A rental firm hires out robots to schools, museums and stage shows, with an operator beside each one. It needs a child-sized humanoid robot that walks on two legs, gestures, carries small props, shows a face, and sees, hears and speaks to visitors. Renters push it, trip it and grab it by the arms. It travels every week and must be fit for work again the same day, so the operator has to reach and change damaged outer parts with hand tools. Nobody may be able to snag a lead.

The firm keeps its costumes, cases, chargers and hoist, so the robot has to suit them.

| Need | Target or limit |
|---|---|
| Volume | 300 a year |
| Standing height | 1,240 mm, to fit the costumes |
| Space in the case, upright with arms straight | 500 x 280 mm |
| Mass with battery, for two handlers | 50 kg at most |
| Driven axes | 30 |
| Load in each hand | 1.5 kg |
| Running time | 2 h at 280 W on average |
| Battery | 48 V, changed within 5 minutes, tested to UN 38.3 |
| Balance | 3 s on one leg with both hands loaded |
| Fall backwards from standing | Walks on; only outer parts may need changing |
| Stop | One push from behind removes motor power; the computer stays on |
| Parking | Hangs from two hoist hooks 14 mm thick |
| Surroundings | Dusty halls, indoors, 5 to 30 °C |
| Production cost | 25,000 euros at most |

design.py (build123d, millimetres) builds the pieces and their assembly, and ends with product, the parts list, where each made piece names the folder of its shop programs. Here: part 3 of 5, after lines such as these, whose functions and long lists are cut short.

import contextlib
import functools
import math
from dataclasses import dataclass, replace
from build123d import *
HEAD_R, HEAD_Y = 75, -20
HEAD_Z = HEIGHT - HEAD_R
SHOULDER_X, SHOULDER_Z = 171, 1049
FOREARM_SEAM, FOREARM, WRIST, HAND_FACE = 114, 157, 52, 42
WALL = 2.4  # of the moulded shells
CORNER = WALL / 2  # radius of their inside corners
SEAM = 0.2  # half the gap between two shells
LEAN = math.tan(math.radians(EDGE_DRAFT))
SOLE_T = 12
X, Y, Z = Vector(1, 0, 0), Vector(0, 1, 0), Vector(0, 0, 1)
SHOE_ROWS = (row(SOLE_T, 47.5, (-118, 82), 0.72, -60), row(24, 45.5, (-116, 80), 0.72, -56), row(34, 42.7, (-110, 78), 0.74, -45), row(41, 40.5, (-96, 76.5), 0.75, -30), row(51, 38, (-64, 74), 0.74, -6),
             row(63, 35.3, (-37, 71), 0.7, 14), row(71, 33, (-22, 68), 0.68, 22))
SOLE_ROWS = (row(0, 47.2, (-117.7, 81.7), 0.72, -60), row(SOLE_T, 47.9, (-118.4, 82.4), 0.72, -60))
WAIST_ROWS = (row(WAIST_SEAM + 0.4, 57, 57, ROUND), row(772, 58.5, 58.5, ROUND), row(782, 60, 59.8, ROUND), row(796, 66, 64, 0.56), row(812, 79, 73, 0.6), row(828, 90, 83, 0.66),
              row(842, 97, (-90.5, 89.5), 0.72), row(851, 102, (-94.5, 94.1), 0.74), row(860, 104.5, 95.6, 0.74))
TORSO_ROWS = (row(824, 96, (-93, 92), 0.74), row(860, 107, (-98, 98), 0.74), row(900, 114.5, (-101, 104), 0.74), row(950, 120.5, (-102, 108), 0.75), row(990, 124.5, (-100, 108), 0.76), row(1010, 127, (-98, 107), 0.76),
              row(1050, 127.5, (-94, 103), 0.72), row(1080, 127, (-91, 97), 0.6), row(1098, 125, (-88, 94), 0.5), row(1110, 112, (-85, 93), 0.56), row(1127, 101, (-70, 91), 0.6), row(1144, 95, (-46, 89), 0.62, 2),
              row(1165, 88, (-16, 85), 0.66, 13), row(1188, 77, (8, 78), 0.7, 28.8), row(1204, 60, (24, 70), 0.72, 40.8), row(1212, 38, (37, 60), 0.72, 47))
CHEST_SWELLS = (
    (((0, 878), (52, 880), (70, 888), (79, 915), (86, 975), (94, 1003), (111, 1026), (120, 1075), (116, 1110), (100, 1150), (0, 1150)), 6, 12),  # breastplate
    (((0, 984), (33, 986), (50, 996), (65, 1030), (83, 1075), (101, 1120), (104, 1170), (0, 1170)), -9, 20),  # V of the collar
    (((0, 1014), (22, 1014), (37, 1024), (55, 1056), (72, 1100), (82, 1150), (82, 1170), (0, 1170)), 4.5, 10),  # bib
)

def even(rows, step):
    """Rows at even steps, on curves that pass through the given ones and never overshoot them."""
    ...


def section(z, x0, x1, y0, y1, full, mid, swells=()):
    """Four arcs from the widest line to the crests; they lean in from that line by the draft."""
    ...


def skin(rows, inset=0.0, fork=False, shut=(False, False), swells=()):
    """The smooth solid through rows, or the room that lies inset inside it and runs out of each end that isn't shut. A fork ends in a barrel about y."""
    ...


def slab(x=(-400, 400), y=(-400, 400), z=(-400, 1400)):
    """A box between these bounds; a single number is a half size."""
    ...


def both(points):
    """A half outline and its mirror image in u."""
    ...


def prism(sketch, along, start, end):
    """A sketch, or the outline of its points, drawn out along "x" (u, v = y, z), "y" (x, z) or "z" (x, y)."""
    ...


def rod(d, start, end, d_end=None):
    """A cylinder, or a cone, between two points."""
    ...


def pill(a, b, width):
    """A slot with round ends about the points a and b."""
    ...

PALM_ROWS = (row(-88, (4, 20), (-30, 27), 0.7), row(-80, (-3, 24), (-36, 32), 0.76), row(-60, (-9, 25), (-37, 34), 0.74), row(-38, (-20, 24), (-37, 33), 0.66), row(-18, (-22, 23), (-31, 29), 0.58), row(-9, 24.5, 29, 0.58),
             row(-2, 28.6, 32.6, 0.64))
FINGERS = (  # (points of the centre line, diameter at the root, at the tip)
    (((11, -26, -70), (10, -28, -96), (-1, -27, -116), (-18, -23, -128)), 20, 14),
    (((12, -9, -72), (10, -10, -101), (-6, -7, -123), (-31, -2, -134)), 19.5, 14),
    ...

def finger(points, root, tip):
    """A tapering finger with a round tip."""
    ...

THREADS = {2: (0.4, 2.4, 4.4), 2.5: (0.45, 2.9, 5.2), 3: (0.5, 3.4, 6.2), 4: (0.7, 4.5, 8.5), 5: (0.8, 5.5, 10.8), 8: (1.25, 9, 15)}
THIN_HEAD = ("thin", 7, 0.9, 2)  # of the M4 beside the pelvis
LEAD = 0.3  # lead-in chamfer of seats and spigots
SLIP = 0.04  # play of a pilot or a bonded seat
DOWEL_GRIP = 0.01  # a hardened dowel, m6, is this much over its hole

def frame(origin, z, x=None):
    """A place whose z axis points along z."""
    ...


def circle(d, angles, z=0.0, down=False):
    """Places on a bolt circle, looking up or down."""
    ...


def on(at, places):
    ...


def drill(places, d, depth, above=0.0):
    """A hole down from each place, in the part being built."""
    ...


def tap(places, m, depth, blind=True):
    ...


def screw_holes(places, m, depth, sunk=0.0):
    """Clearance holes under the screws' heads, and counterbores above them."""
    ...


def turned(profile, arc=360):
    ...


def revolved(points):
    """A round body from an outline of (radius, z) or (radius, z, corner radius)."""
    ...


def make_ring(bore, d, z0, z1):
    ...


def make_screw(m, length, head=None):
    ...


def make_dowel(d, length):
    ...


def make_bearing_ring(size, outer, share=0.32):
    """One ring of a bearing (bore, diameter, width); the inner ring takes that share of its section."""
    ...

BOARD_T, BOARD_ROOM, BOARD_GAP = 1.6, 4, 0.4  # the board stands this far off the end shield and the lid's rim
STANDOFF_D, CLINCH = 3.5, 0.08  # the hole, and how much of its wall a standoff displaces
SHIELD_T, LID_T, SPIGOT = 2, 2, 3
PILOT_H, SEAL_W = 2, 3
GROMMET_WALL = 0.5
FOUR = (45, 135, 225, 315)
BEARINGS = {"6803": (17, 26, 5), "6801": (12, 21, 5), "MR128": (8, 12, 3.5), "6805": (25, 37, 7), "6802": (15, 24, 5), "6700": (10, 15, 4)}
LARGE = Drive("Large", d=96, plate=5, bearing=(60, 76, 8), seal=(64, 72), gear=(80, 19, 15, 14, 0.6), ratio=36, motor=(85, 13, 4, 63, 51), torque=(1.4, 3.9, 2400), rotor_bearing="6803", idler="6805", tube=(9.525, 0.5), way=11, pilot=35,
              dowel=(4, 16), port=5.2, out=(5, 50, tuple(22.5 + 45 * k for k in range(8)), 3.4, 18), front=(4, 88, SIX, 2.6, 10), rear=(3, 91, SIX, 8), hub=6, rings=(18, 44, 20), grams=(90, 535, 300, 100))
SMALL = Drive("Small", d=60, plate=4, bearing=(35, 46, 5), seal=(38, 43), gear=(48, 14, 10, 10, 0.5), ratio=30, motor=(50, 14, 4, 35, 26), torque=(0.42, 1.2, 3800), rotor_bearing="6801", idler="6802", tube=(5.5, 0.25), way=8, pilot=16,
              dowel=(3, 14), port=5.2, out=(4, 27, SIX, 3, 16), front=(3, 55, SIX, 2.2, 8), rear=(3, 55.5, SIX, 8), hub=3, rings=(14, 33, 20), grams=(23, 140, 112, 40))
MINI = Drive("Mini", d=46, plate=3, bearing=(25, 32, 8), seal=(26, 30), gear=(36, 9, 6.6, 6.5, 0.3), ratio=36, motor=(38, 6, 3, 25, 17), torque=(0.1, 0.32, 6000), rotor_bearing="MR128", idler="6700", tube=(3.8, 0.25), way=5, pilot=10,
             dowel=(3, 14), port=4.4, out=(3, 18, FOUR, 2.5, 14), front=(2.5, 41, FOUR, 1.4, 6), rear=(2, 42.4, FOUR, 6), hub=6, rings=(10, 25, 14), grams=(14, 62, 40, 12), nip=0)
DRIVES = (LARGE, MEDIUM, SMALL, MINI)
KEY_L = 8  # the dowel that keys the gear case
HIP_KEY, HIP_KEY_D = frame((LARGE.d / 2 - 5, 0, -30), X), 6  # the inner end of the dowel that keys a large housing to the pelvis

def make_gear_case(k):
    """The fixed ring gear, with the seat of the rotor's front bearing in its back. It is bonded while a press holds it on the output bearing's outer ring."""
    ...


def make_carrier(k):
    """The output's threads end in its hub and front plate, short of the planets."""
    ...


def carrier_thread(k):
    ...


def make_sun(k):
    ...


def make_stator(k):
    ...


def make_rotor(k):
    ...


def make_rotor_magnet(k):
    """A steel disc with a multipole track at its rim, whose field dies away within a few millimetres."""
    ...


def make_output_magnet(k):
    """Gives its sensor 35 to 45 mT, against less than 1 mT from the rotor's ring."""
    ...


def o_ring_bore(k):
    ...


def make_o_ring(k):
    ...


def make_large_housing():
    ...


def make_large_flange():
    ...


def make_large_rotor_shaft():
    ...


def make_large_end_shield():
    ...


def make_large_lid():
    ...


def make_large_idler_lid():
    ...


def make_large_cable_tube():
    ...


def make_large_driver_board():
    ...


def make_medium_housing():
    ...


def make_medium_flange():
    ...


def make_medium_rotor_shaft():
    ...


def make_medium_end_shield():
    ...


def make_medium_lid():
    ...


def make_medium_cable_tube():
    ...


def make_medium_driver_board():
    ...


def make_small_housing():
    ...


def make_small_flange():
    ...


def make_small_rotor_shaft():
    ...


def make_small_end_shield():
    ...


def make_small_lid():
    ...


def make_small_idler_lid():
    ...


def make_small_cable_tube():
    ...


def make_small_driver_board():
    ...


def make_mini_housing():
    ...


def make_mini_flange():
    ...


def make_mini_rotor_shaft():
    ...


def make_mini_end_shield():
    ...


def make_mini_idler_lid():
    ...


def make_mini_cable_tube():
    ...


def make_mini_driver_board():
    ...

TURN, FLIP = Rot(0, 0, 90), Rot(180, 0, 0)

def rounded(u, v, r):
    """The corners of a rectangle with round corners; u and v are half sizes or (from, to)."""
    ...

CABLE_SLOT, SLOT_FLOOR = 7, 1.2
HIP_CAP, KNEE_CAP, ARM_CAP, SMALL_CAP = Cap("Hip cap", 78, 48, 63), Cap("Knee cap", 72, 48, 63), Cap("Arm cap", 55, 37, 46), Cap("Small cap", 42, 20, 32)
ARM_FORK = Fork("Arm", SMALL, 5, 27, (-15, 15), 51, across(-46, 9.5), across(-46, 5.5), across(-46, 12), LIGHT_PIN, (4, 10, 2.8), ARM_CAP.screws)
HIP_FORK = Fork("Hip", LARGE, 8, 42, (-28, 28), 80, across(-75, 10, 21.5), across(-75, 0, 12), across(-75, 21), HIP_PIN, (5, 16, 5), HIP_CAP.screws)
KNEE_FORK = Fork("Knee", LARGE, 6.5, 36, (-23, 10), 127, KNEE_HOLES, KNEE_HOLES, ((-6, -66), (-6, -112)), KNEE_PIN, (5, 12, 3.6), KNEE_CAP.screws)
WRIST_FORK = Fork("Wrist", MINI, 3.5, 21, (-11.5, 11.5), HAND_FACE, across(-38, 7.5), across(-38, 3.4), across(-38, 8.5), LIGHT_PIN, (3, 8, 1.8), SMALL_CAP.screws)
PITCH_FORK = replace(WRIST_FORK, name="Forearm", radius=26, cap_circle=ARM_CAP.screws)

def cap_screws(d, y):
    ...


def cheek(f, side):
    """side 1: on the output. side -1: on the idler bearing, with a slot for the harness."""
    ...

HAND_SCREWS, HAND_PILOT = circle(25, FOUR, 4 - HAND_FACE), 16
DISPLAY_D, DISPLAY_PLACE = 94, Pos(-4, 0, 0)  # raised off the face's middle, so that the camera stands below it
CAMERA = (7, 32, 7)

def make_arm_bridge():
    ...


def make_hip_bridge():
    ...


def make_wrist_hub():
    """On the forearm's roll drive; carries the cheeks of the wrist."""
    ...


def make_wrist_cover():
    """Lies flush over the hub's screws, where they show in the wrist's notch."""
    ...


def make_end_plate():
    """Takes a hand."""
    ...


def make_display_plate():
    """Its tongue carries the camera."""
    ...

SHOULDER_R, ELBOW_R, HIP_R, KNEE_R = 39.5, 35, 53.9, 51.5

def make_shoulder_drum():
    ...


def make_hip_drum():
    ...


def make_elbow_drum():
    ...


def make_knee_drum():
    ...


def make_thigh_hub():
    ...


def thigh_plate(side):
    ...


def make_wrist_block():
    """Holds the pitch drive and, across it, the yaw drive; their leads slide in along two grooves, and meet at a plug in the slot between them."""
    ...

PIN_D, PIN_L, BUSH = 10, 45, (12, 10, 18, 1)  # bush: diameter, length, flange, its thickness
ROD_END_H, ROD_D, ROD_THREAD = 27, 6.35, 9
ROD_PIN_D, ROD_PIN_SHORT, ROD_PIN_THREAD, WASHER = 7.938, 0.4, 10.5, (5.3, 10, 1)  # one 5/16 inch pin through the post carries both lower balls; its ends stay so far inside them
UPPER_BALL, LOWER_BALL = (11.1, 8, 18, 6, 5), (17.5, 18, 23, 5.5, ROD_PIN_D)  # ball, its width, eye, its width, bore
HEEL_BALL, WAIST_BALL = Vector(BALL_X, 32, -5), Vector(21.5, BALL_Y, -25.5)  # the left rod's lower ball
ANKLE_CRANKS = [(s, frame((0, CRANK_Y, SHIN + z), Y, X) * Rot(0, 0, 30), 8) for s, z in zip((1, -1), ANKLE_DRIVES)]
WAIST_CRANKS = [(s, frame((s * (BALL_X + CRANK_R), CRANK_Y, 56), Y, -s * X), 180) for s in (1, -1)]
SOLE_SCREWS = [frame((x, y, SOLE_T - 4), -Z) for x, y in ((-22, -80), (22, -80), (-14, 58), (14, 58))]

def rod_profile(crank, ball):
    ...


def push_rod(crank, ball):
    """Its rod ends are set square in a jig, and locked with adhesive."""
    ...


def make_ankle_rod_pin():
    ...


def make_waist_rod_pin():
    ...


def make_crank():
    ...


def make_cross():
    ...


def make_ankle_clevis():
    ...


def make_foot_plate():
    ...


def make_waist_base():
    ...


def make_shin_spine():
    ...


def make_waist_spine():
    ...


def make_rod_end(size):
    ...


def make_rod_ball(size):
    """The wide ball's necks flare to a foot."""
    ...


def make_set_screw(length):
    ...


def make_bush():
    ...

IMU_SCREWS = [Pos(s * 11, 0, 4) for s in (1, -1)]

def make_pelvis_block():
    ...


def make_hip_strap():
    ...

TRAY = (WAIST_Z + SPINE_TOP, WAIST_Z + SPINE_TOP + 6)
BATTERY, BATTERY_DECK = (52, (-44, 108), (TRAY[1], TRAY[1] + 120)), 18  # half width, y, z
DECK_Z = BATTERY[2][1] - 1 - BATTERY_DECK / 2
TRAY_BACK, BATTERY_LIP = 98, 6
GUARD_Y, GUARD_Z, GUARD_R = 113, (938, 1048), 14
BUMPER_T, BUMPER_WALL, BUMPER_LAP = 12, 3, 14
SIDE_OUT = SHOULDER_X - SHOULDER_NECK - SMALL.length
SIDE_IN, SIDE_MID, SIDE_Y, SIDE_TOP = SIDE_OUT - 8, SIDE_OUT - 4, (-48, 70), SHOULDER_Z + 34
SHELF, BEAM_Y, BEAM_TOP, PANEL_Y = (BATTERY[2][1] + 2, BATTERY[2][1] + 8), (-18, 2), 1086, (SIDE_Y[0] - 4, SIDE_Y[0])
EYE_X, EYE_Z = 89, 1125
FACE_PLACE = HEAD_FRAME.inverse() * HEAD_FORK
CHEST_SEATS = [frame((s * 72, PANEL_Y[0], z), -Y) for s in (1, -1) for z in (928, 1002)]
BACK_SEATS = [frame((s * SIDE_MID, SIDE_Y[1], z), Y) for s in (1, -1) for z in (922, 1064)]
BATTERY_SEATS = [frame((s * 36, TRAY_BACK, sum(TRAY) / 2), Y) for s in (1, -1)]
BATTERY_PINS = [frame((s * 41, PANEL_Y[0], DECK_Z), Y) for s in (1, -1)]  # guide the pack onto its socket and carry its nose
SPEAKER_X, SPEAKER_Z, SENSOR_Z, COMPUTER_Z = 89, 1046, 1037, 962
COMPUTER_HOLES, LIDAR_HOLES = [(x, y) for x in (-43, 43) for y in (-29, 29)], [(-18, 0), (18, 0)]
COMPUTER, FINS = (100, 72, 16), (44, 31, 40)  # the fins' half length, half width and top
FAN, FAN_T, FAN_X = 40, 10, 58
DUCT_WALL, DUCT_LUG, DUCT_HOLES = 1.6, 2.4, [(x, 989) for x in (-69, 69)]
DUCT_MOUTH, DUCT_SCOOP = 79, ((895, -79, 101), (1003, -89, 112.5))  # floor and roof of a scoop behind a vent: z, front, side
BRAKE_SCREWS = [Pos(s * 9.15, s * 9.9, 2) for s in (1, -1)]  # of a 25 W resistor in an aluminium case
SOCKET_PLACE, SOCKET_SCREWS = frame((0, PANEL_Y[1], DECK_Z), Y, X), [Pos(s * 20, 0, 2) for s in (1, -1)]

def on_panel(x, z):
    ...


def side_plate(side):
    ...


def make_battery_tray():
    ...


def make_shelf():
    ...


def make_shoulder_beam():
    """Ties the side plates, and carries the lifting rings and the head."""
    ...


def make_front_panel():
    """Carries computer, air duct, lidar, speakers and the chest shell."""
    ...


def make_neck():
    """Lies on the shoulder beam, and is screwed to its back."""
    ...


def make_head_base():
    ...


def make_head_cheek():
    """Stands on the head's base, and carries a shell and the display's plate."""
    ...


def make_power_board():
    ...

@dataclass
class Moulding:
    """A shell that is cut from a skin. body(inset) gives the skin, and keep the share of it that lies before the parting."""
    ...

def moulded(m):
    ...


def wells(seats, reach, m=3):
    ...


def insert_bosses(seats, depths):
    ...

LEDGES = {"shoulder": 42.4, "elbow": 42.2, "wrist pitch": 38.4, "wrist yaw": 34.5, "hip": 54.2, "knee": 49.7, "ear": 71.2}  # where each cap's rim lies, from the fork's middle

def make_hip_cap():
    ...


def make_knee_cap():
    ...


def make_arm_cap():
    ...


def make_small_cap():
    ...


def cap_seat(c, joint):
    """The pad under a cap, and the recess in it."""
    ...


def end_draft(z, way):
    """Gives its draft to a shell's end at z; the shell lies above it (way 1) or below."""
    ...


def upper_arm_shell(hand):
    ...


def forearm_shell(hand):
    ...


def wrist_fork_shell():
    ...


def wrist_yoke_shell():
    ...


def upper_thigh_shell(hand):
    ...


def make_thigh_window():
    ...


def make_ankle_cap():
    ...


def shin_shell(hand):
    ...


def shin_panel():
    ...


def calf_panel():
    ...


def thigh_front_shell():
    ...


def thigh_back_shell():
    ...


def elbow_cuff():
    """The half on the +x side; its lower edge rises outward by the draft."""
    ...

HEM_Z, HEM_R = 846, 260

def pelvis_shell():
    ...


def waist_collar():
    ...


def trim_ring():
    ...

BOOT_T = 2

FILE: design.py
def make_waist_boot():
    """Coated four-way stretch knit, heat-set on a form. It is wrapped round cross and rods and closed down the back. Its foot is taped to the rim of the waist base, and its top band into the hems of chest and back.
    So no gap opens as the torso leans: one side folds, and the other stretches by half at most. The fixings aren't drawn."""
    with BuildPart() as boot:
        add(skin(WAIST_ROWS))
        add(skin(WAIST_ROWS, BOOT_T), mode=Mode.SUBTRACT)
    return boot.part


def shoe():
    opening = prism([(-55, 99), (-42, 62), (-8, 40, 25), (25, 44, 40), (56, 64, 20), (100, 65), (100, 99)], "x", -70, 70)
    return Moulding(lambda inset: skin(SHOE_ROWS, inset), Z, slab(z=(SOLE_T + 0.03, 200)), outside=[opening], wall=2.8)


SPACER = [(6, -4), (6, -0.8), (12, -0.8), (12, 0)]  # the sole's screws clamp on these, not on rubber


def make_spacer():
    with BuildPart() as spacer:
        add(turned([*SPACER, (4.3, 0), (4.3, -4)]))
    return spacer.part


def make_sole():
    with BuildPart() as sole:
        add(skin(SOLE_ROWS))
        add(prism([(-36, -1), (-18, 8, 20), (26, 8, 12), (38, -1)], "x", -60, 60), mode=Mode.SUBTRACT)  # arch
        add([p * turned([*SPACER, (12.4, SOLE_T), (0, SOLE_T), (0, -4)]) for p in SOLE_SCREWS], mode=Mode.SUBTRACT)
    return sole.part


# Chest and back
TORSO_SEAM = ((1, 700), (1, 1134), (5.2, 1149), (17, 1170), (94, 1274))
VENT_LOW, VENT_HIGH, VENT_W, GRILLE_T = (92, 908), (101, 990), 20, 0.76
WINDOW, WINDOW_Y, WINDOW_T = (50, 25), -97, 2
LIGHT_BAR, LIGHT_Z, LIGHT_SAG, LIGHT_BACK = (96, 5), 896, 3, -97
ANTENNA_Z = 868
SOUND_HOLE, SOUND_RINGS, SOUND_PITCH = 1.6, (1, 6, 11, 16, 21), (2.9, 3.7)  # holes in each ring; from ring to ring in x and z
SOUND_HOLES = [(side * SPEAKER_X + ring * SOUND_PITCH[0] * math.sin(math.tau * n / count), SPEAKER_Z + ring * SOUND_PITCH[1] * math.cos(math.tau * n / count))
               for side in (1, -1) for ring, count in enumerate(SOUND_RINGS) for n in range(count)]
BUTTONS = [frame((x, 92, 1062), Y, X) for x in (-24, 24)]  # stop button and power switch, sunk between the bumpers
BUTTON_WELL = (28, 12)  # diameter, depth


def chest_point(x, z):
    """The point of the chest's skin that lies at x and z."""
    at = min(even(TORSO_ROWS, 1), key=lambda r: abs(r[0] - z))
    front = section(*at, CHEST_SWELLS).edges().sort_by(SortBy.LENGTH)[-1]
    return Vector(x, min((front @ (k / 400) for k in range(401)), key=lambda p: abs(p.X - x)).Y, z)

@functools.cache
def vent_place(side):
    low, high = (chest_point(side * x, z) for x, z in (VENT_LOW, VENT_HIGH))
    middle = (low + high) / 2
    across = chest_point(middle.X + 8, middle.Z) - chest_point(middle.X - 8, middle.Z)
    return frame(middle, across.cross(high - low), high - low) * Pos(0, 0, -3.5)


@functools.cache
def antenna_place(side):
    """A flat inside the plastic chest, 50 mm from the nearest metal"""
    inner, outer = (chest_point(side * x, ANTENNA_Z) for x in (26, 64))
    return frame((inner + outer) / 2, side * Z.cross(outer - inner), outer - inner) * Pos(0, 0, WALL + 1)


def vent_outline(grow):
    half = math.dist(VENT_LOW, VENT_HIGH) / 2
    return pill((-half, 0), (half, 0), VENT_W + 2 * grow)


def vent_duct(at, *levels):
    """A vent's outline, grown by so much at each step along y."""
    return Solid.make_loft([Pos(0, y, 0) * at * vent_outline(grow).wire() for grow, y in levels], ruled=True)


def window_outline(grow):
    half = (WINDOW[0] - WINDOW[1]) / 2
    return pill((-half, 0), (half, 0), WINDOW[1] + 2 * grow)


def light_outline(grow):
    half = (LIGHT_BAR[0] - LIGHT_BAR[1]) / 2
    with BuildSketch() as sketch:
        SlotArc(Edge.make_three_point_arc((-half, LIGHT_Z + LIGHT_SAG / 2), (0, LIGHT_Z - LIGHT_SAG / 2), (half, LIGHT_Z + LIGHT_SAG / 2)), LIGHT_BAR[1] + 2 * grow)
    return sketch.sketch


def flared(at, shape, *levels):
    """A loft through one outline, grown by so much at each height."""
    return at * Solid.make_loft([Pos(0, 0, z) * shape(grow).wire() for grow, z in levels], ruled=True)


def torso_half(side):
    """What lies in front of (side -1) or behind the seam between chest and back."""
    line = [(y + side * SEAM, z) for y, z in TORSO_SEAM]
    return prism([*line, (side * 300, line[-1][1]), (side * 300, line[0][1])], "x", -300, 300)


def torso_openings():
    return [rod(87, (-200, 0, SHOULDER_Z), (200, 0, SHOULDER_Z)), Pos(0, HEAD_Y, HEAD_Z) * Solid.make_sphere(HEAD_R + 2, Plane((0, 0, 0), -Y, X))]


def drafted_hem(side, lean=LEAN):
    return rod(2 * (HEM_R + 0.6), (0, -2 * side, HEM_Z - HEM_R), (0, 318 * side, HEM_Z - HEM_R), 2 * (HEM_R + 0.6 - 320 * lean))


def hooded(inset):
    """The torso's skin, with draft on its flat top."""
    return skin(TORSO_ROWS, inset, shut=(False, True)).cut(Pos(0, TORSO_ROWS[-1][-1], 0) * end_draft(TORSO_ROWS[-1][0] - inset, -1))


SENSOR_PLACE = frame((0, WINDOW_Y, SENSOR_Z), -Y, X)


def hood_room(grow=0):
    """The way that the head takes as the chest shell goes on."""
    d = 2 * (HEAD_R + 1.8 + grow)
    return rod(d, (0, HEAD_Y, HEAD_Z), (0, HEAD_Y + 200, HEAD_Z), d + 400 * LEAN)


def hood_insert():
    keep = (Pos(0, 2 * SEAM - SLIP, 0) * torso_half(-1)).cut(torso_openings()[1]).intersect(hood_room(-SEAM)).solid()
    return Moulding(hooded, -Y, keep.cut(slab(z=(0, HEAD_Z + 4))), wall=4)


def chest_skin(inset):
    return skin(TORSO_ROWS, inset, shut=(False, True), swells=CHEST_SWELLS)


def chest_shell():
    bosses, holes = insert_bosses(CHEST_SEATS, (40, 42, 40, 42))
    holes.append(flared(SENSOR_PLACE, window_outline, (10.3, -7), (3, -2.2)))
    bosses.append(flared(SENSOR_PLACE, window_outline, (2, -4), (2.3, 6)))
    outside = [flared(SENSOR_PLACE, window_outline, (0.15, 0), (0.4, 9)), flared(SENSOR_PLACE, window_outline, (-2.2, -6), (-2, 1)),
               prism(light_outline(0.03), "y", -130, -90)]
    for side in (1, -1):
        vent = vent_place(side)
        bosses += [vent_duct(vent * Pos(0, 0, -2.2), (6, 0), (6.5, -20)), Solid.extrude(antenna_place(side) * Face.make_rect(42, 12), -9 * Y)]
        outside += [flared(vent, vent_outline, (0.2, 0), (11, 10)), vent_duct(vent, (-2.7, 6), (-2.5, -2))]
    dots = [rod(SOUND_HOLE, (x, -55, z), (x, -110, z)) for x, z in SOUND_HOLES]
    eyes = [prism([(BEAM_Y[0] + 1, EYE_Z - 17, 7), (20, EYE_Z - 17.5), (20, EYE_Z + 17.5), (BEAM_Y[0] + 1, EYE_Z + 17, 7)], "x", side * 84, side * 130) for side in (1, -1)]
    keep = torso_half(-1).cut(*torso_openings(), drafted_hem(-1), hood_room(), *eyes)
    return Moulding(chest_skin, -Y, keep, bosses, outside=outside, inside=holes, drilled=dots,
                    pads=[flared(SENSOR_PLACE, window_outline, (11, -5), (2.5, 2.8))])


def bumper_place(side):
    return frame((side * SIDE_MID, GUARD_Y, sum(GUARD_Z) / 2), Y, Z)


def bumper_skin():
    """Lies along x over the fin's edge, which is z = 0."""
    half, wide = (GUARD_Z[1] - GUARD_Z[0]) / 2 + BUMPER_WALL, (SIDE_OUT - SIDE_IN) / 2 + BUMPER_WALL
    side = prism(both([(half + 0.4, -BUMPER_LAP), (half, BUMPER_T, GUARD_R + 6)]), "y", -20, 20)
    return side.intersect(prism(both([(wide + 0.2, -BUMPER_LAP), (wide - 0.3, BUMPER_T + 0.5, 4)]), "x", -99, 99)).solid()


def bumper_seat():
    half, wide = (GUARD_Z[1] - GUARD_Z[0]) / 2, (SIDE_OUT - SIDE_IN) / 2
    return prism(both([(half, -BUMPER_LAP - 5), (half, 0, GUARD_R)]), "y", -wide, wide)


def make_back_bumper():
    """Bonded over a side plate's fin"""
    with BuildPart() as bumper:
        add(bumper_skin())
        add(bumper_seat(), mode=Mode.SUBTRACT)
    return bumper.part


def button_well(wall, corner):
    r, depth = BUTTON_WELL[0] / 2 + wall, BUTTON_WELL[1]
    return revolved([(0, -wall), (r, -wall, corner), (r + 0.2, depth), (0, depth)])


def back_shell():
    bosses, holes = wells(BACK_SEATS, 45)
    bay = prism(rounded(BATTERY[0] + 1, (TRAY[0] - 3, BATTERY[2][1] + 1), 4), "y", 70, 140)
    exhaust = [prism(pill((-40, z), (40, z), 3.5), "y", 70, 140) for z in (866, 874, 882, 890)]
    gap = BUMPER_WALL + 1
    holes += [prism(rounded((s * (SIDE_IN - gap), s * (SIDE_OUT + gap)), (GUARD_Z[0] - gap, GUARD_Z[1] + gap), 1), "y", 60, 140) for s in (1, -1)]  # for the bumpers
    for at in BUTTONS:
        bosses.append(at * button_well(WALL, 1.5 * CORNER))
        holes += [at * button_well(0, CORNER), at * rod(16.2, (0, 0, -4), (0, 0, 1))]

    def body(inset):
        if not inset:
            return hooded(0)
        room = hooded(inset).cut(*bosses).solid()
        walls = room.faces().filter_by(GeomType.BSPLINE)
        return room.fillet(CORNER, [edge for wall in walls for root in wall.inner_wires() for edge in root.edges()])

    return Moulding(body, Y, torso_half(1).cut(*torso_openings(), drafted_hem(1)), outside=[bay, *exhaust, *holes])


def make_air_duct():
    """Leads air from the left vent through a fan, the computer's fins and a second fan to the right vent. The front panel and the chest close it"""
    back, front, w, half = PANEL_Y[0], PANEL_Y[0] - FAN - 0.3, DUCT_WALL, FAN / 2 + 0.2
    (low, *_), (high, *_) = DUCT_SCOOP
    mouth, fan_end = DUCT_MOUTH, FAN_X + FAN_T + 0.15

    def box(x, y, z):
        return slab(x, y, (COMPUTER_Z - z, COMPUTER_Z + z))

    def scoop(s):
        return Solid.make_loft([Wire.make_polygon([(s * x, y, z) for x, y in ((mouth - w, back), (mouth - w, nose), (mouth, nose), (wide, back - w), (wide, back))]) for z, nose, wide in DUCT_SCOOP], ruled=True)

    with BuildPart() as duct:
        add([box(FAN_X - 2, (front - w, back), FINS[1] + w), scoop(1), scoop(-1)])
        add(prism(both([(mouth, back), (mouth, front + 9.5), (mouth - w, front + 9.5), (fan_end, front - w)]), "z", COMPUTER_Z - half - w, COMPUTER_Z + half + w))
        add([slab((x - 5, x + 5), (back - DUCT_LUG, back), (z - 6, z + 4.5)) for x, z in DUCT_HOLES])
        add([box(FAN_X - 2 - w, (front, 0), FINS[1]), box(COMPUTER[0] / 2 + 0.3, (back - COMPUTER[2] - 0.3, 0), 50)], mode=Mode.SUBTRACT)
        add(prism(both([(mouth, 0), (mouth, front + 12), (mouth - w, front + 12), (fan_end, front + 1.5)]), "z", COMPUTER_Z - half + 1.5, COMPUTER_Z + half - 1.5), mode=Mode.SUBTRACT)
        for s in (1, -1):
            add([box((s * (FAN_X - 0.15), s * fan_end), (front, 0), half), slab((s * mouth, s * 130), (-110, back - w), (low + w, high - w))], mode=Mode.SUBTRACT)
            add(slab((s * (FAN_X + 1), s * (FAN_X + 4)), (back - 4.5, 0), (COMPUTER_Z, COMPUTER_Z + 30)), mode=Mode.SUBTRACT)  # for the fan's lead
        screw_holes([on_panel(*hole) * Pos(0, 0, DUCT_LUG) for hole in DUCT_HOLES], 3, DUCT_LUG)
    return duct.part


def grille_holes():
    return [(3.4 * i + 1.7 * (j % 2), 2.9 * j) for j in range(-2, 3) for i in range(-12, 13 - j % 2)]


def make_vent_grille():
    with BuildPart() as grille:
        with BuildSketch():
            add(vent_outline(0))
            with Locations(*grille_holes()):
                Circle(1.2, mode=Mode.SUBTRACT)
        extrude(amount=GRILLE_T)
    return grille.part


def make_sensor_window():
    with BuildPart() as window:
        extrude(window_outline(0), WINDOW_T)
        drill([Pos(s * 12, 0, WINDOW_T) for s in (1, -1)], 17, WINDOW_T)  # the lidar's two lenses
    return window.part


def make_light_diffuser():
    half = LIGHT_BAR[0] / 2
    edge, middle = (round(chest_point(x, LIGHT_Z).Y - 0.3, 1) for x in (half, 0))
    with BuildPart() as diffuser:
        with BuildSketch(Plane.XY.offset(LIGHT_Z)):
            with BuildLine():
                ThreePointArc((-half, edge), (0, middle), (half, edge))
                Polyline((half, edge), (half, LIGHT_BACK), (-half, LIGHT_BACK), (-half, edge))
            make_face()
        extrude(amount=LIGHT_BAR[1], both=True)
        add(prism(light_outline(0), "y", -130, -90), mode=Mode.INTERSECT)
    return diffuser.part


SHOULDER_DISC = [(SMALL.nose + 0.1, -0.5), (84, -0.5, 1), (84, SMALL.z_front, LEAD), (SMALL.nose + 0.1, SMALL.z_front, LEAD)]


def make_shoulder_disc():
    with BuildPart() as disc:
        add(turned(SHOULDER_DISC))
        screw_holes(SMALL.front_screws[::2], 3, SMALL.front[3], 3)
    return disc.part


# The head's -z looks out of the face, and its y through the ears.
FACE_Z, GLASS_D = -40, 121


def head_shell(hand):
    pad, recess = cap_seat(SMALL_CAP, "ear")
    bosses, holes = wells(cap_screws(SMALL_CAP.screws, WRIST_FORK.outer), LEDGES["ear"] - WRIST_FORK.outer - 1, 2.5)
    neck = FACE_PLACE.inverse() * prism([(-27.4, -1), (37, -1), (36.8, 6), (27.3, 7), (27, 27), (-27, 27)], "z", -99, -45)  # with a notch at the back for the display's lead
    crown = [rod(1.2, (hand * x, 5, z), (hand * x, 60, z), 2.4) for x, z in ((-69, -6), (-66, -21))]  # microphones
    keep = prism([(SEAM, FACE_Z + 0.5), (48, FACE_Z), (120, FACE_Z), (120, 120), (SEAM, 120)], "x", -120, 120).cut(neck if hand > 0 else neck.mirror(Plane.YZ))
    return Moulding(lambda inset: Solid.make_sphere(HEAD_R - inset, Plane((0, 0, 0), -Z, Y)), Y, keep, [pad, *bosses], outside=[*holes, *crown], recess=[recess])


BEZEL = [(114, FACE_Z), (127.4, FACE_Z), (125.6, FACE_Z - 2.8), (123.4, FACE_Z - 4.4), (GLASS_D + 0.5, FACE_Z - 4.4), (GLASS_D + 0.3, FACE_Z - 2), (114.2, FACE_Z - 2)]


def make_face_bezel():
    with BuildPart() as bezel:
        add(turned(BEZEL))
    return bezel.part


def glass_core():
    """What lies behind the glass, up to the middle of its wall."""
    return Solid.make_sphere(HEAD_R - WALL / 2).intersect(rod(GLASS_D - WALL, (0, 0, 0), (0, 0, -HEAD_R))).solid().fuse(slab(z=(FACE_Z - 2, 99)))


def make_face_glass():
    r, inner, seat = GLASS_D / 2, HEAD_R - WALL, FACE_Z - 2
    rim, under = (r - 0.1, -math.sqrt(HEAD_R**2 - r**2)), (r - 2.6, -math.sqrt(inner**2 - (r - 2.6) ** 2))
    with BuildPart() as glass:
        with BuildSketch(Plane.XZ):
            with BuildLine():
                TangentArc((0, -HEAD_R), rim, tangent=(1, 0))
                Polyline(rim, (r, seat), (r - 2.5, seat), under)
                TangentArc((0, -inner), under, tangent=(1, 0))
                Line((0, -inner), (0, -HEAD_R))
            make_face()
        revolve(axis=Axis.Z)
    return glass.part


def make_hand_core():
    """A flange for the wrist's four screws, and a tongue that the soft palm is keyed to"""
    with BuildPart() as core:
        add([rod(38, (0, 0, -8), (0, 0, 0)), rod(HAND_PILOT - 0.2, (0, 0, 0), (0, 0, 3))])
        add(prism(rounded((3, 10), 15, 3), "z", -72, -8))
        drill([frame((10, 0, z), X) for z in (-26, -43, -60)], 12, 7)
        tap(circle(25, FOUR), 3, 5.5)
    return core.part


@functools.cache
def hand_form():
    with BuildPart() as hand:
        add(skin(PALM_ROWS))
        extrude(hand.faces().sort_by(Axis.Z)[-1], -PALM_ROWS[-1][0], dir=Z)  # cuff
        add([finger(*f) for f in FINGERS])
    return hand.part


@functools.cache
def make_left_hand():
    """Firm self-skinning polyurethane: light, and its fingers give way in a fall. The load lies on the core."""
    with BuildPart() as hand:
        add(hand_form())
        add([make_hand_core(), rod(32, (0, 0, -7), (0, 0, 0))], mode=Mode.SUBTRACT)
    return hand.part


def make_right_hand():
    return mirror(make_left_hand(), Plane.YZ)


@functools.cache
def make_upper_arm_shell_a():
    return moulded(upper_arm_shell(1))


def make_upper_arm_shell_b():
    return mirror(make_upper_arm_shell_a(), Plane.YZ)


@functools.cache
def make_forearm_shell_a():
    return moulded(forearm_shell(1))


def make_forearm_shell_b():
    return mirror(make_forearm_shell_a(), Plane.YZ)


def make_upper_thigh_shell_a():
    return moulded(upper_thigh_shell(1))


def make_upper_thigh_shell_b():
    return moulded(upper_thigh_shell(-1))


def make_shin_shell_a():
    return moulded(shin_shell(1))


def make_shin_shell_b():
    return moulded(shin_shell(-1))


@functools.cache
def make_head_shell_a():
    return moulded(head_shell(1))


def make_head_shell_b():
    return mirror(make_head_shell_a(), Plane.YZ)


def make_wrist_fork_shell():
    return moulded(wrist_fork_shell())


def make_wrist_yoke_shell():
    return moulded(wrist_yoke_shell())


def make_shin_panel():
    return moulded(shin_panel())


def make_calf_panel():
    return moulded(calf_panel())


def make_thigh_front_shell():
    return moulded(thigh_front_shell())


def make_thigh_back_shell():
    return moulded(thigh_back_shell())


@functools.cache
def make_elbow_cuff_a():
    return moulded(elbow_cuff())


def make_elbow_cuff_b():
    return mirror(make_elbow_cuff_a(), Plane.YZ)


def make_pelvis_shell():
    return moulded(pelvis_shell())


def make_waist_collar():
    return moulded(waist_collar())


def make_trim_ring():
    return moulded(trim_ring())


def make_shoe():
    return moulded(shoe())


def make_chest_shell():
    return moulded(chest_shell())


def make_hood_insert():
    return moulded(hood_insert())


def make_back_shell():
    return moulded(back_shell())


SHROUD_WALL = 2.2


def shroud(k, radius):
    """The other half of a dark drum; its two ribs are taped to the drive. Tall ribs are rounded at their roots"""
    start, end, inner, seat = 0.5 - k.half, k.half - 0.7 - k.plate, radius - SHROUD_WALL, (k.d + 0.06) / 2
    root = [SHROUD_WALL / 2] if inner - seat > 2 * SHROUD_WALL else []
    ribs = [p for y in (end - 3, start + 6.4) for p in ((inner, y + 1.4, *root), (seat, y + 1.1), (seat, y - 1.1), (inner, y - 1.4, *root))]
    with BuildPart() as part:
        add(frame((0, 0, 0), Y, Z) * revolved([(radius, start + 0.6), (radius, end - 0.3), (inner, end), *ribs, (inner, start)]))
        add([slab(z=(0, 99)), rod(2 * inner - 0.8, (0, start, 0), (0, end, 0)).cut(slab(z=(-99, -8)))], mode=Mode.SUBTRACT)
    return part.part


def make_shoulder_shroud():
    return shroud(SMALL, SHOULDER_R)


def make_elbow_shroud():
    return shroud(SMALL, ELBOW_R)


def make_hip_shroud():
    return shroud(LARGE, HIP_R)


def make_knee_shroud():
    """With a raised apron under the thigh's tip."""
    crown = prism([(-KNEE_R - 1.6, 0), (-KNEE_R - 0.7, -10), (-KNEE_R + 2, -10), (-KNEE_R + 1, 0)], "y", -40, 40)
    with BuildPart() as part:
        add(shroud(LARGE, KNEE_R))
        add(crown.intersect(prism(both([(31, 1), (29, -9, 9)]), "x", -60, -40)).solid())
    return part.part


def make_arm_output_cheek():
    return cheek(ARM_FORK, 1)


def make_arm_idler_cheek():
    return cheek(ARM_FORK, -1)


def make_hip_output_cheek():
    return cheek(HIP_FORK, 1)


def make_hip_idler_cheek():
    return cheek(HIP_FORK, -1)


def make_knee_output_cheek():
    return cheek(KNEE_FORK, 1)


def make_knee_idler_cheek():
    return cheek(KNEE_FORK, -1)


def make_wrist_output_cheek():
    return cheek(WRIST_FORK, 1)


def make_wrist_idler_cheek():
    return cheek(WRIST_FORK, -1)


def make_forearm_output_cheek():
    return cheek(PITCH_FORK, 1)


def make_forearm_idler_cheek():
    return cheek(PITCH_FORK, -1)


def make_thigh_plate_a():
    return thigh_plate(1)


def make_thigh_plate_b():
    return thigh_plate(-1)


def make_left_side_plate():
    return side_plate(1)


def make_right_side_plate():
    return side_plate(-1)


def make_long_ankle_rod():
    return push_rod(ANKLE_CRANKS[0], HEEL_BALL)


def make_short_ankle_rod():
    return push_rod(ANKLE_CRANKS[1], HEEL_BALL)


def make_waist_rod():
    return push_rod(WAIST_CRANKS[0], WAIST_BALL)


# ---------------------------------------------------------------- Bought units
PLUG, SMALL_PLUG = (24, 15, 5.2), (16, 10, 4.4)  # mated: length, width, height
GRIP_T, GRIP_L = 4.6, 8


def make_unit(w, h, high, holes=(), depth=6):
    """A case that stands on z = 0, with tapped holes M3 in its underside."""
    with BuildPart() as unit:
        add(prism(rounded(w / 2, h / 2, min(w / 4, h / 4, 3)), "z", 0, high))
        if holes:
            drill([Pos(x, y) * FLIP for x, y in holes], 3, depth)
    return unit.part


def make_computer():
    with BuildPart() as computer:
        add(make_unit(*COMPUTER, COMPUTER_HOLES))
        add([slab(FINS[0], (y - 0.5, y + 0.5), (COMPUTER[2], FINS[2])) for y in range(1 - FINS[1], FINS[1], 4)])  # heat sink
    return computer.part


def make_lidar():
    reach = PANEL_Y[0] - WINDOW_Y
    with BuildPart() as lidar:
        add(make_unit(56, 28, reach - 7, LIDAR_HOLES))
        add([Pos(s * 12, 0) * turned([(0, reach - 7), (16, reach - 7), (16, reach + 1.4, 0.6), (10, reach + 1.4), (9, reach + 0.6), (0, reach + 1.2)]) for s in (1, -1)])
    return lidar.part


def make_battery():
    half, y, z = BATTERY
    with BuildPart() as battery:
        add(prism(rounded(half, z, 3), "y", *y))
        add(slab(half - 4, (TRAY_BACK, y[1]), (TRAY[0] - 2, z[0])))
        add(prism(pill((-27, DECK_Z), (27, DECK_Z), 15), "y", y[1] - 14, y[1]), mode=Mode.SUBTRACT)  # grip
        add(SOCKET_PLACE * slab(15.5, 6.5, (0, 12)), mode=Mode.SUBTRACT)
        drill(BATTERY_PINS, 4.4, 0, above=18)
        screw_holes([p * Pos(0, 0, BATTERY_LIP) for p in BATTERY_SEATS], 3, BATTERY_LIP, 4)
    return battery.part


def make_battery_socket():
    with BuildPart() as socket:
        add([make_unit(48, 12, 2), make_unit(30, 12, 12)])
        screw_holes(SOCKET_SCREWS, 3, 2)
    return socket.part


def make_inertial_sensor():
    with BuildPart() as sensor:
        add([make_unit(30, 12, 4), make_unit(14, 12, 7)])
        screw_holes(IMU_SCREWS, 3, 4)
    return sensor.part


def make_fan():
    with BuildPart() as fan:
        add(make_unit(FAN, FAN, FAN_T))
        add(make_ring(18, 38, 0, FAN_T), mode=Mode.SUBTRACT)
        add([Rot(0, 0, a) * slab(19.5, 1, (0, 2)) for a in (45, 135)])
        screw_holes([Pos(x, y, FAN_T) for x in (-16, 16) for y in (-16, 16)], 3, FAN_T)
    return fan.part


def make_brake_resistor():
    with BuildPart() as resistor:
        add([make_unit(27, 27, 2), make_unit(27, 13.5, 14)])
        screw_holes(BRAKE_SCREWS, 3, 2)
    return resistor.part


def make_plug(length, width, high):
    """A plug in its socket, lying along x; two bevelled edges key them."""
    with BuildPart() as plug:
        add(prism(both([(width / 2, 0), (width / 2, high - 1.5), (width / 2 - 1.5, high)]), "x", -length / 2, length / 2))
        add(slab(0.3, z=(high - 0.5, high)), mode=Mode.SUBTRACT)
    return plug.part


def make_lead_grip():
    """Lies along z in an idler cheek's slot."""
    with BuildPart() as grip:
        Box(CABLE_SLOT, GRIP_T, GRIP_L)
        with BuildSketch():
            SlotOverall(5, 2.6)
        extrude(amount=GRIP_L, both=True, mode=Mode.SUBTRACT)
    return grip.part


def make_speaker():
    with BuildPart() as speaker:
        add(turned([(0, 0), (18, 0), (18, 4), (30, 8), (30, 10), (27, 10), (10, 7), (0, 8)]))
    return speaker.part


def make_display():
    with BuildPart() as display:
        add(rod(DISPLAY_D, (0, 0, -HAND_FACE), (0, 0, -HAND_FACE - 8)))
        drill(on(Pos(0, 0, -4), HAND_SCREWS), 3, 5.5)
    return display.part


def make_camera():
    with BuildPart() as camera:
        add(make_unit(*CAMERA))
        drill([Pos(0, s * 11, CAMERA[2]) for s in (1, -1)], 4.5, 0.6)  # lenses
    return camera.part


def make_button(head, high):
    """A panel switch for a 16 mm hole."""
    with BuildPart() as button:
        add(turned([(0, -24), (16, -24), (16, 0), (20, 0), (20, high / 3), (head, high / 3), (head, high, high / 4), (0, high)]))
    return button.part


def make_lifting_ring():
    with BuildPart() as ring:
        add(turned([(0, -16), (8, -16), (8, 0), (15, 0), (15, 3), (8, 7), (0, 7)]))
        with Locations(Pos(0, 0, 19) * Rot(90, 0, 0) * Rot(0, 0, 90)):
            Torus(12.2, 2.9)
    return ring.part


# ---------------------------------------------------------------- List of pieces
WHITE, DARK, BLACK_ALU, BRIGHT_ALU = "#dcdbe4 plastic", "#2b2b2f plastic", "#2b2b2f anodised", "anodised aluminium"
HARD_ALU, ALU, SHEET_ALU = "aluminium 7075-T6", "aluminium 6061-T6", "aluminium 5052-H32"
TRAVEL = 150
PIECES = {}  # name: (what builds it, its entry in the product)


def made(material, finish, *makers):
    for maker in makers:
        folder = maker.__name__.removeprefix("make_")
        PIECES[folder.replace("_", " ").capitalize()] = (maker, {"folder": folder, "material": material, "finish": finish})


def bought(name, sold_as, maker, *sizes, **entry):
    PIECES[name] = (functools.partial(maker, *sizes), {"bought": sold_as, **entry})


def threads(places, m, depth, male=False):
    return [{"male": male, "d": m, "pitch": THREADS[m][0], "from": list(p.position), "to": list((p * Pos(0, 0, -depth)).position)} for p in places]


for k in DRIVES:
    steel = dict(material="steel", finish="ground steel")
    motor = f"frameless torque motor {k.motor[0]} x {k.motor[1]}, bore {k.motor[4]}, {k.torque[0]} N m, 48 V, potted windings with thermistor"
    reducer = f"two-stage planetary reducer set {k.gear[0]} x {k.gear[1]}, {k.ratio}:1, module {k.gear[4]}, case-hardened, hollow sun with two driving dogs"
    races = ("paired thin section ball bearing" if k is MINI else "slim crossed roller bearing") + " {} x {} x {}".format(*k.bearing)
    bought(f"{k.name} stator", motor, make_stator, k, material="laminated steel and copper", finish="copper", grams=k.grams[2])
    bought(f"{k.name} rotor", motor, make_rotor, k, material="steel ring with neodymium magnets", finish="nickel", grams=k.grams[3])
    bought(f"{k.name} gear case", reducer, make_gear_case, k, grams=round(0.32 * k.grams[1]), **steel)
    bought(f"{k.name} planet carrier", reducer, make_carrier, k, grams=round(0.655 * k.grams[1]), threads=threads(circle(k.out[1], k.out[2], k.z_hub), k.out[0], carrier_thread(k)), **steel)
    bought(f"{k.name} sun", reducer, make_sun, k, grams=round(0.025 * k.grams[1], 1), **steel)
    bought(f"{k.name} output bearing outer ring", races, make_bearing_ring, k.bearing, True, 0.5, grams=round(0.55 * k.grams[0]), **steel)
    bought(f"{k.name} output bearing inner ring", races, make_bearing_ring, k.bearing, False, 0.5, grams=round(0.45 * k.grams[0]), **steel)
    bought(f"{k.name} lip seal", "rotary lip seal {} x {} x {}".format(*k.seal, SEAL_W), make_ring, *k.seal, -1.2 - SEAL_W, -1.2, material="rubber NBR", finish="black rubber", grams=round(k.seal[0] / 20))
    bought(f"{k.name} O-ring", f"ORING {o_ring_bore(k)}x1", make_o_ring, k)
    wall = round((k.d - k.mouth) / 2 - LEAD, 1)
    bought(f"{k.name} grommet", f"sleeve grommet {k.port} x {GROMMET_WALL} x {wall}", make_ring, k.port - 2 * GROMMET_WALL, k.port - SLIP, 0, wall, material="rubber CR", finish="black rubber", grams=0.05)
    bought(f"{k.name} rotor encoder ring", f"encoder magnet ring {k.rings[1]}, {k.rings[2]} poles, on a steel carrier, bore {k.journal[0]}", make_rotor_magnet, k, material="bonded neodymium on steel", finish="nickel",
           grams=round(k.rings[1] ** 2 / 190, 1))
    bought(f"{k.name} output encoder ring", f"diametral encoder magnet ring {k.rings[0]}, bore {k.tube[0]:.1f}, N35SH", make_output_magnet, k, material="sintered neodymium", finish="nickel", grams=round(k.rings[0] ** 2 / 180, 1))
for number, size in BEARINGS.items():
    sold_as, more = (f"BEARING {number}", {}) if number.startswith("68") else ("sealed ball bearing {}, {} x {} x {}".format(number, *size), dict(material="steel", finish="steel", grams=round(size[1] ** 2 / 400, 1)))
    for side in ("outer", "inner"):
        bought(f"Bearing {number} {side} ring", sold_as, make_bearing_ring, size, side == "outer", **more)
for d, length in ((3, KEY_L), (3, 14), (4, KEY_L), (4, 16)):
    bought(f"Dowel {d}x{length}", f"ISO2338 {d}x{length}", make_dowel, d, length)

for d, length in ((3, 8), (5, 12), (HIP_KEY_D, 12)):
    bought(f"Hard dowel {d}x{length}", f"hardened dowel pin {d} m6 x {length}, steel, ISO 8734", make_dowel, d + DOWEL_GRIP, length, material="steel", finish="ground steel", grams=round(d * d * length / 162, 1))
bought("Standoff", "self-clinching standoff M2 x 6, through thread, stainless", make_ring, 2, STANDOFF_D + CLINCH, 0, SHIELD_T + BOARD_ROOM, material="stainless steel", finish="stainless steel", grams=0.3,
       threads=threads([Pos(0, 0, SHIELD_T + BOARD_ROOM)], 2, SHIELD_T + BOARD_ROOM))
bought("Thin head screw", "thin head screw M4 x 6, head 7 x 0.9, stainless", make_screw, 4, 6, THIN_HEAD, material="stainless steel", finish="stainless steel", grams=0.7, threads=threads([Pos()], 4, 6, male=True))
for length in (3, 6):
    bought(f"Set screw M3x{length}", f"ISO4026 M3x{length}", make_set_screw, length, finish="blackened steel")
made(HARD_ALU, BLACK_ALU, make_large_housing, make_medium_housing, make_small_housing, make_mini_housing)
made(HARD_ALU, BRIGHT_ALU, make_large_flange, make_medium_flange, make_small_flange, make_mini_flange)
made(HARD_ALU, "aluminium", make_large_rotor_shaft, make_medium_rotor_shaft, make_small_rotor_shaft, make_mini_rotor_shaft)
made(ALU, "aluminium", make_large_end_shield, make_medium_end_shield, make_small_end_shield, make_mini_end_shield)
made(HARD_ALU, BLACK_ALU, make_large_lid, make_medium_lid, make_small_lid)
made(HARD_ALU, BLACK_ALU, make_large_idler_lid, make_small_idler_lid, make_mini_idler_lid)
made("stainless steel 304", "stainless steel", make_large_cable_tube, make_medium_cable_tube, make_small_cable_tube, make_mini_cable_tube)
made("FR4", "green plastic", make_large_driver_board, make_medium_driver_board, make_small_driver_board, make_mini_driver_board)
made(HARD_ALU, BLACK_ALU, make_shoulder_drum, make_elbow_drum, make_hip_drum, make_knee_drum, make_wrist_block, make_shoulder_disc, make_arm_bridge, make_hip_bridge, make_wrist_hub, make_end_plate, make_display_plate, make_neck, make_head_base, make_head_cheek,
     make_arm_output_cheek, make_arm_idler_cheek, make_hip_output_cheek, make_hip_idler_cheek, make_knee_output_cheek, make_knee_idler_cheek, make_wrist_output_cheek, make_wrist_idler_cheek, make_forearm_output_cheek,
     make_forearm_idler_cheek, make_thigh_plate_a, make_thigh_plate_b, make_shin_spine, make_foot_plate)
made(HARD_ALU, BRIGHT_ALU, make_pelvis_block, make_hip_strap, make_thigh_hub, make_crank, make_cross, make_ankle_clevis, make_waist_base, make_waist_spine)
made(ALU, BRIGHT_ALU, make_battery_tray, make_left_side_plate, make_right_side_plate, make_shelf)
made(ALU, BLACK_ALU, make_shoulder_beam, make_front_panel)
made("hardened shaft steel", "ground steel", make_ankle_rod_pin, make_waist_rod_pin)
made("stainless steel 303", "stainless steel", make_long_ankle_rod, make_short_ankle_rod, make_waist_rod)
made("PC-ABS", WHITE, make_upper_arm_shell_a, make_upper_arm_shell_b, make_forearm_shell_a, make_forearm_shell_b, make_wrist_fork_shell, make_wrist_yoke_shell, make_elbow_cuff_a, make_elbow_cuff_b, make_upper_thigh_shell_a,
     make_upper_thigh_shell_b, make_thigh_front_shell, make_thigh_back_shell, make_shin_shell_a, make_shin_shell_b, make_shin_panel, make_calf_panel, make_pelvis_shell, make_waist_collar, make_chest_shell, make_back_shell,
     make_head_shell_a, make_head_shell_b, make_hip_cap, make_knee_cap, make_arm_cap, make_small_cap)
made("PC-ABS", DARK, make_shoulder_shroud, make_elbow_shroud, make_hip_shroud, make_knee_shroud)
made("ABS", "chrome", make_trim_ring, make_face_bezel)
made("PC", "#060608 plastic", make_face_glass)
made("fabric", "#18181b plastic", make_waist_boot)
made("TPU", WHITE, make_shoe)
made("rubber NR", "black rubber", make_sole, make_back_bumper)
made("foam", WHITE, make_left_hand, make_right_hand)
made(ALU, "aluminium", make_hand_core)
made("resin", WHITE, make_hood_insert)
made("acrylic", WHITE, make_ankle_cap)
made("ASA", DARK, make_air_duct)
made(SHEET_ALU, "#77777d paint", make_vent_grille)
made("acrylic", "#101013 plastic", make_sensor_window, make_thigh_window, make_wrist_cover)
made("resin", "#5fe8ea plastic", make_light_diffuser)
made("FR4", "green plastic", make_power_board)

STEEL = dict(material="steel", finish="steel")
CASED = dict(material="plastic and circuit board", finish="black plastic")
for name, sold_as, size, grams in (("Rod end", "female rod end M5, bore 5, 5.3 kN, tilt 13 deg", UPPER_BALL, (12, 2.8)), ("Wide rod end", "female high-misalignment rod end M5, bore 5/16 inch, tilt 35 deg", LOWER_BALL, (12, 16))):
    bought(name, sold_as, make_rod_end, size, grams=grams[0], threads=threads([Pos(0, 0, -ROD_END_H) * FLIP], 5, ROD_THREAD + 1), **STEEL)
    bought(name + " ball", sold_as, make_rod_ball, size, grams=grams[1], material="bearing steel", finish="chrome")
for name, crank, ball in (("Long ankle rod", ANKLE_CRANKS[0], HEEL_BALL), ("Short ankle rod", ANKLE_CRANKS[1], HEEL_BALL), ("Waist rod", WAIST_CRANKS[0], WAIST_BALL)):
    PIECES[name][1]["threads"] = threads([Pos(0, 0, -ROD_THREAD) * FLIP, Pos(0, 0, rod_profile(crank, ball)[-1][1])], 5, ROD_THREAD - 1.5, male=True)
bought("Cross pin", f"ISO2338 {PIN_D}x{PIN_L}", make_dowel, PIN_D, PIN_L)
bought("Washer", "ISO7089 M5", make_ring, *WASHER[:2], 0, WASHER[2])
bought("Cross bush", "flanged plain bush 10 x 12 x 10, flange 18, steel-backed PTFE", make_bush, material="steel, bronze and PTFE", finish="bronze", grams=3.5)
bought("Sole spacer", "flanged spacer 4.3 x 6 x 4, flange 12", make_spacer, grams=1, **STEEL)
bought("Insert", "INSERT M3x4", make_ring, 3, 4, -4, 0)
bought("Lifting ring", "stainless eye bolt M8, eye 19", make_lifting_ring, material="stainless steel", finish="chrome", grams=28, threads=threads([Pos()], 8, 16, male=True))
bought("Battery", "lithium-ion battery pack 13S3P of 21700 cells, 48 V 15 Ah 702 Wh, 80 A peak, with protection board, fuse, thermistor and fuel gauge on CAN", make_battery, material="lithium-ion cells in PC-ABS V0", finish=WHITE, grams=3300)
bought("Battery socket", "blind-mate battery socket 60 V 90 A with two signal contacts, keyed", make_battery_socket, grams=6, **CASED)
bought("Computer", "embedded computer 12 V 40 W with heat sink, 6 CAN FD ports, 2 fan outputs, audio amplifier, Wi-Fi 6 and BLE", make_computer, material="aluminium and circuit board", finish=BLACK_ALU, grams=420,
       threads=threads([Pos(x, y) * FLIP for x, y in COMPUTER_HOLES], 3, 6))
bought("Lidar", "solid-state 3D lidar module 12 V 4 W", make_lidar, grams=90, threads=threads([Pos(x, y) * FLIP for x, y in LIDAR_HOLES], 3, 6), **CASED)
bought("Inertial sensor", "inertial measurement module with 9 to 60 V input, CAN with terminator", make_inertial_sensor, grams=4, **CASED)
bought("Fan", "fan 40 x 10, 12 V 1 W", make_fan, grams=14, **CASED)
bought("Brake resistor", "wirewound resistor 10 ohm 25 W in an aluminium case", make_brake_resistor, material="aluminium and ceramic", finish=BRIGHT_ALU, grams=14)
bought("Plug pair", "hybrid 2+2 cable plug and socket, keyed and latched, 15 A, 30 A peak, removable crimp contacts 3 across for 0.75 to 1.5 mm2", make_plug, *PLUG, material="nylon and brass", finish="black plastic", grams=3)
bought("Small plug pair", "four-way cable plug and socket, 2 mm pitch, keyed, 4 A, removable crimp contacts 2.2 across for 0.34 mm2", make_plug, *SMALL_PLUG, material="nylon and brass", finish="black plastic", grams=0.8)
bought("Lead grip", f"slit strain-relief bush {CABLE_SLOT} x {GRIP_T} x {GRIP_L}", make_lead_grip, material="silicone", finish="black rubber", grams=0.2)
bought("Speaker", "speaker 30 mm, 4 ohm 3 W", make_speaker, grams=12, **CASED)
bought("Antenna", "adhesive Wi-Fi antenna 40 x 10", make_unit, 40, 10, 1, grams=0.7, **CASED)
bought("Light strip", "adhesive RGB LED strip 5 V 1 W, 90 x 5", make_unit, 90, 5, 1.6, grams=1.2, **CASED)
bought("Display", "round LCD module 3.4 inch 5 V 2 W with five-zone touch controller and USB hub", make_display, grams=85, threads=threads(on(Pos(0, 0, -4), HAND_SCREWS), 3, 5.5), **CASED)
bought("Stereo camera", "stereo camera module 5 V 1 W", make_camera, grams=4, **CASED)
bought("Microphone array", "four-microphone array module 5 V", make_unit, 5, 44, 28, grams=10, **CASED)
for name, sold_as, head, high, finish in (("Stop button", "emergency stop button 16 mm, 2 NC, 60 V 3 A", 25, 18, "red plastic"), ("Power switch", "latching push switch 16 mm, 60 V 3 A", 18, 5, "steel")):
    bought(name, sold_as, make_button, head, high, material="plastic and brass", finish=finish, grams=16, threads=[{"male": True, "d": 16, "pitch": 1, "from": [0, 0, 0], "to": [0, 0, -24]}])
bought("Panel nut", "panel nut M16 x 1", make_ring, 16, 21, 0, 3, material="brass", finish="nickel", grams=3.5, threads=[{"male": False, "d": 16, "pitch": 1, "from": [0, 0, 0], "to": [0, 0, 3]}])


# ---------------------------------------------------------------- Putting it together
def point(at, *p):
    return [round(v, 3) for v in (at * Pos(*p)).position] if p else point(at, 0, 0, 0)


def way(at, v=Z):
    return [round(c, 6) for c in (at * Pos(v)).position - at.position]
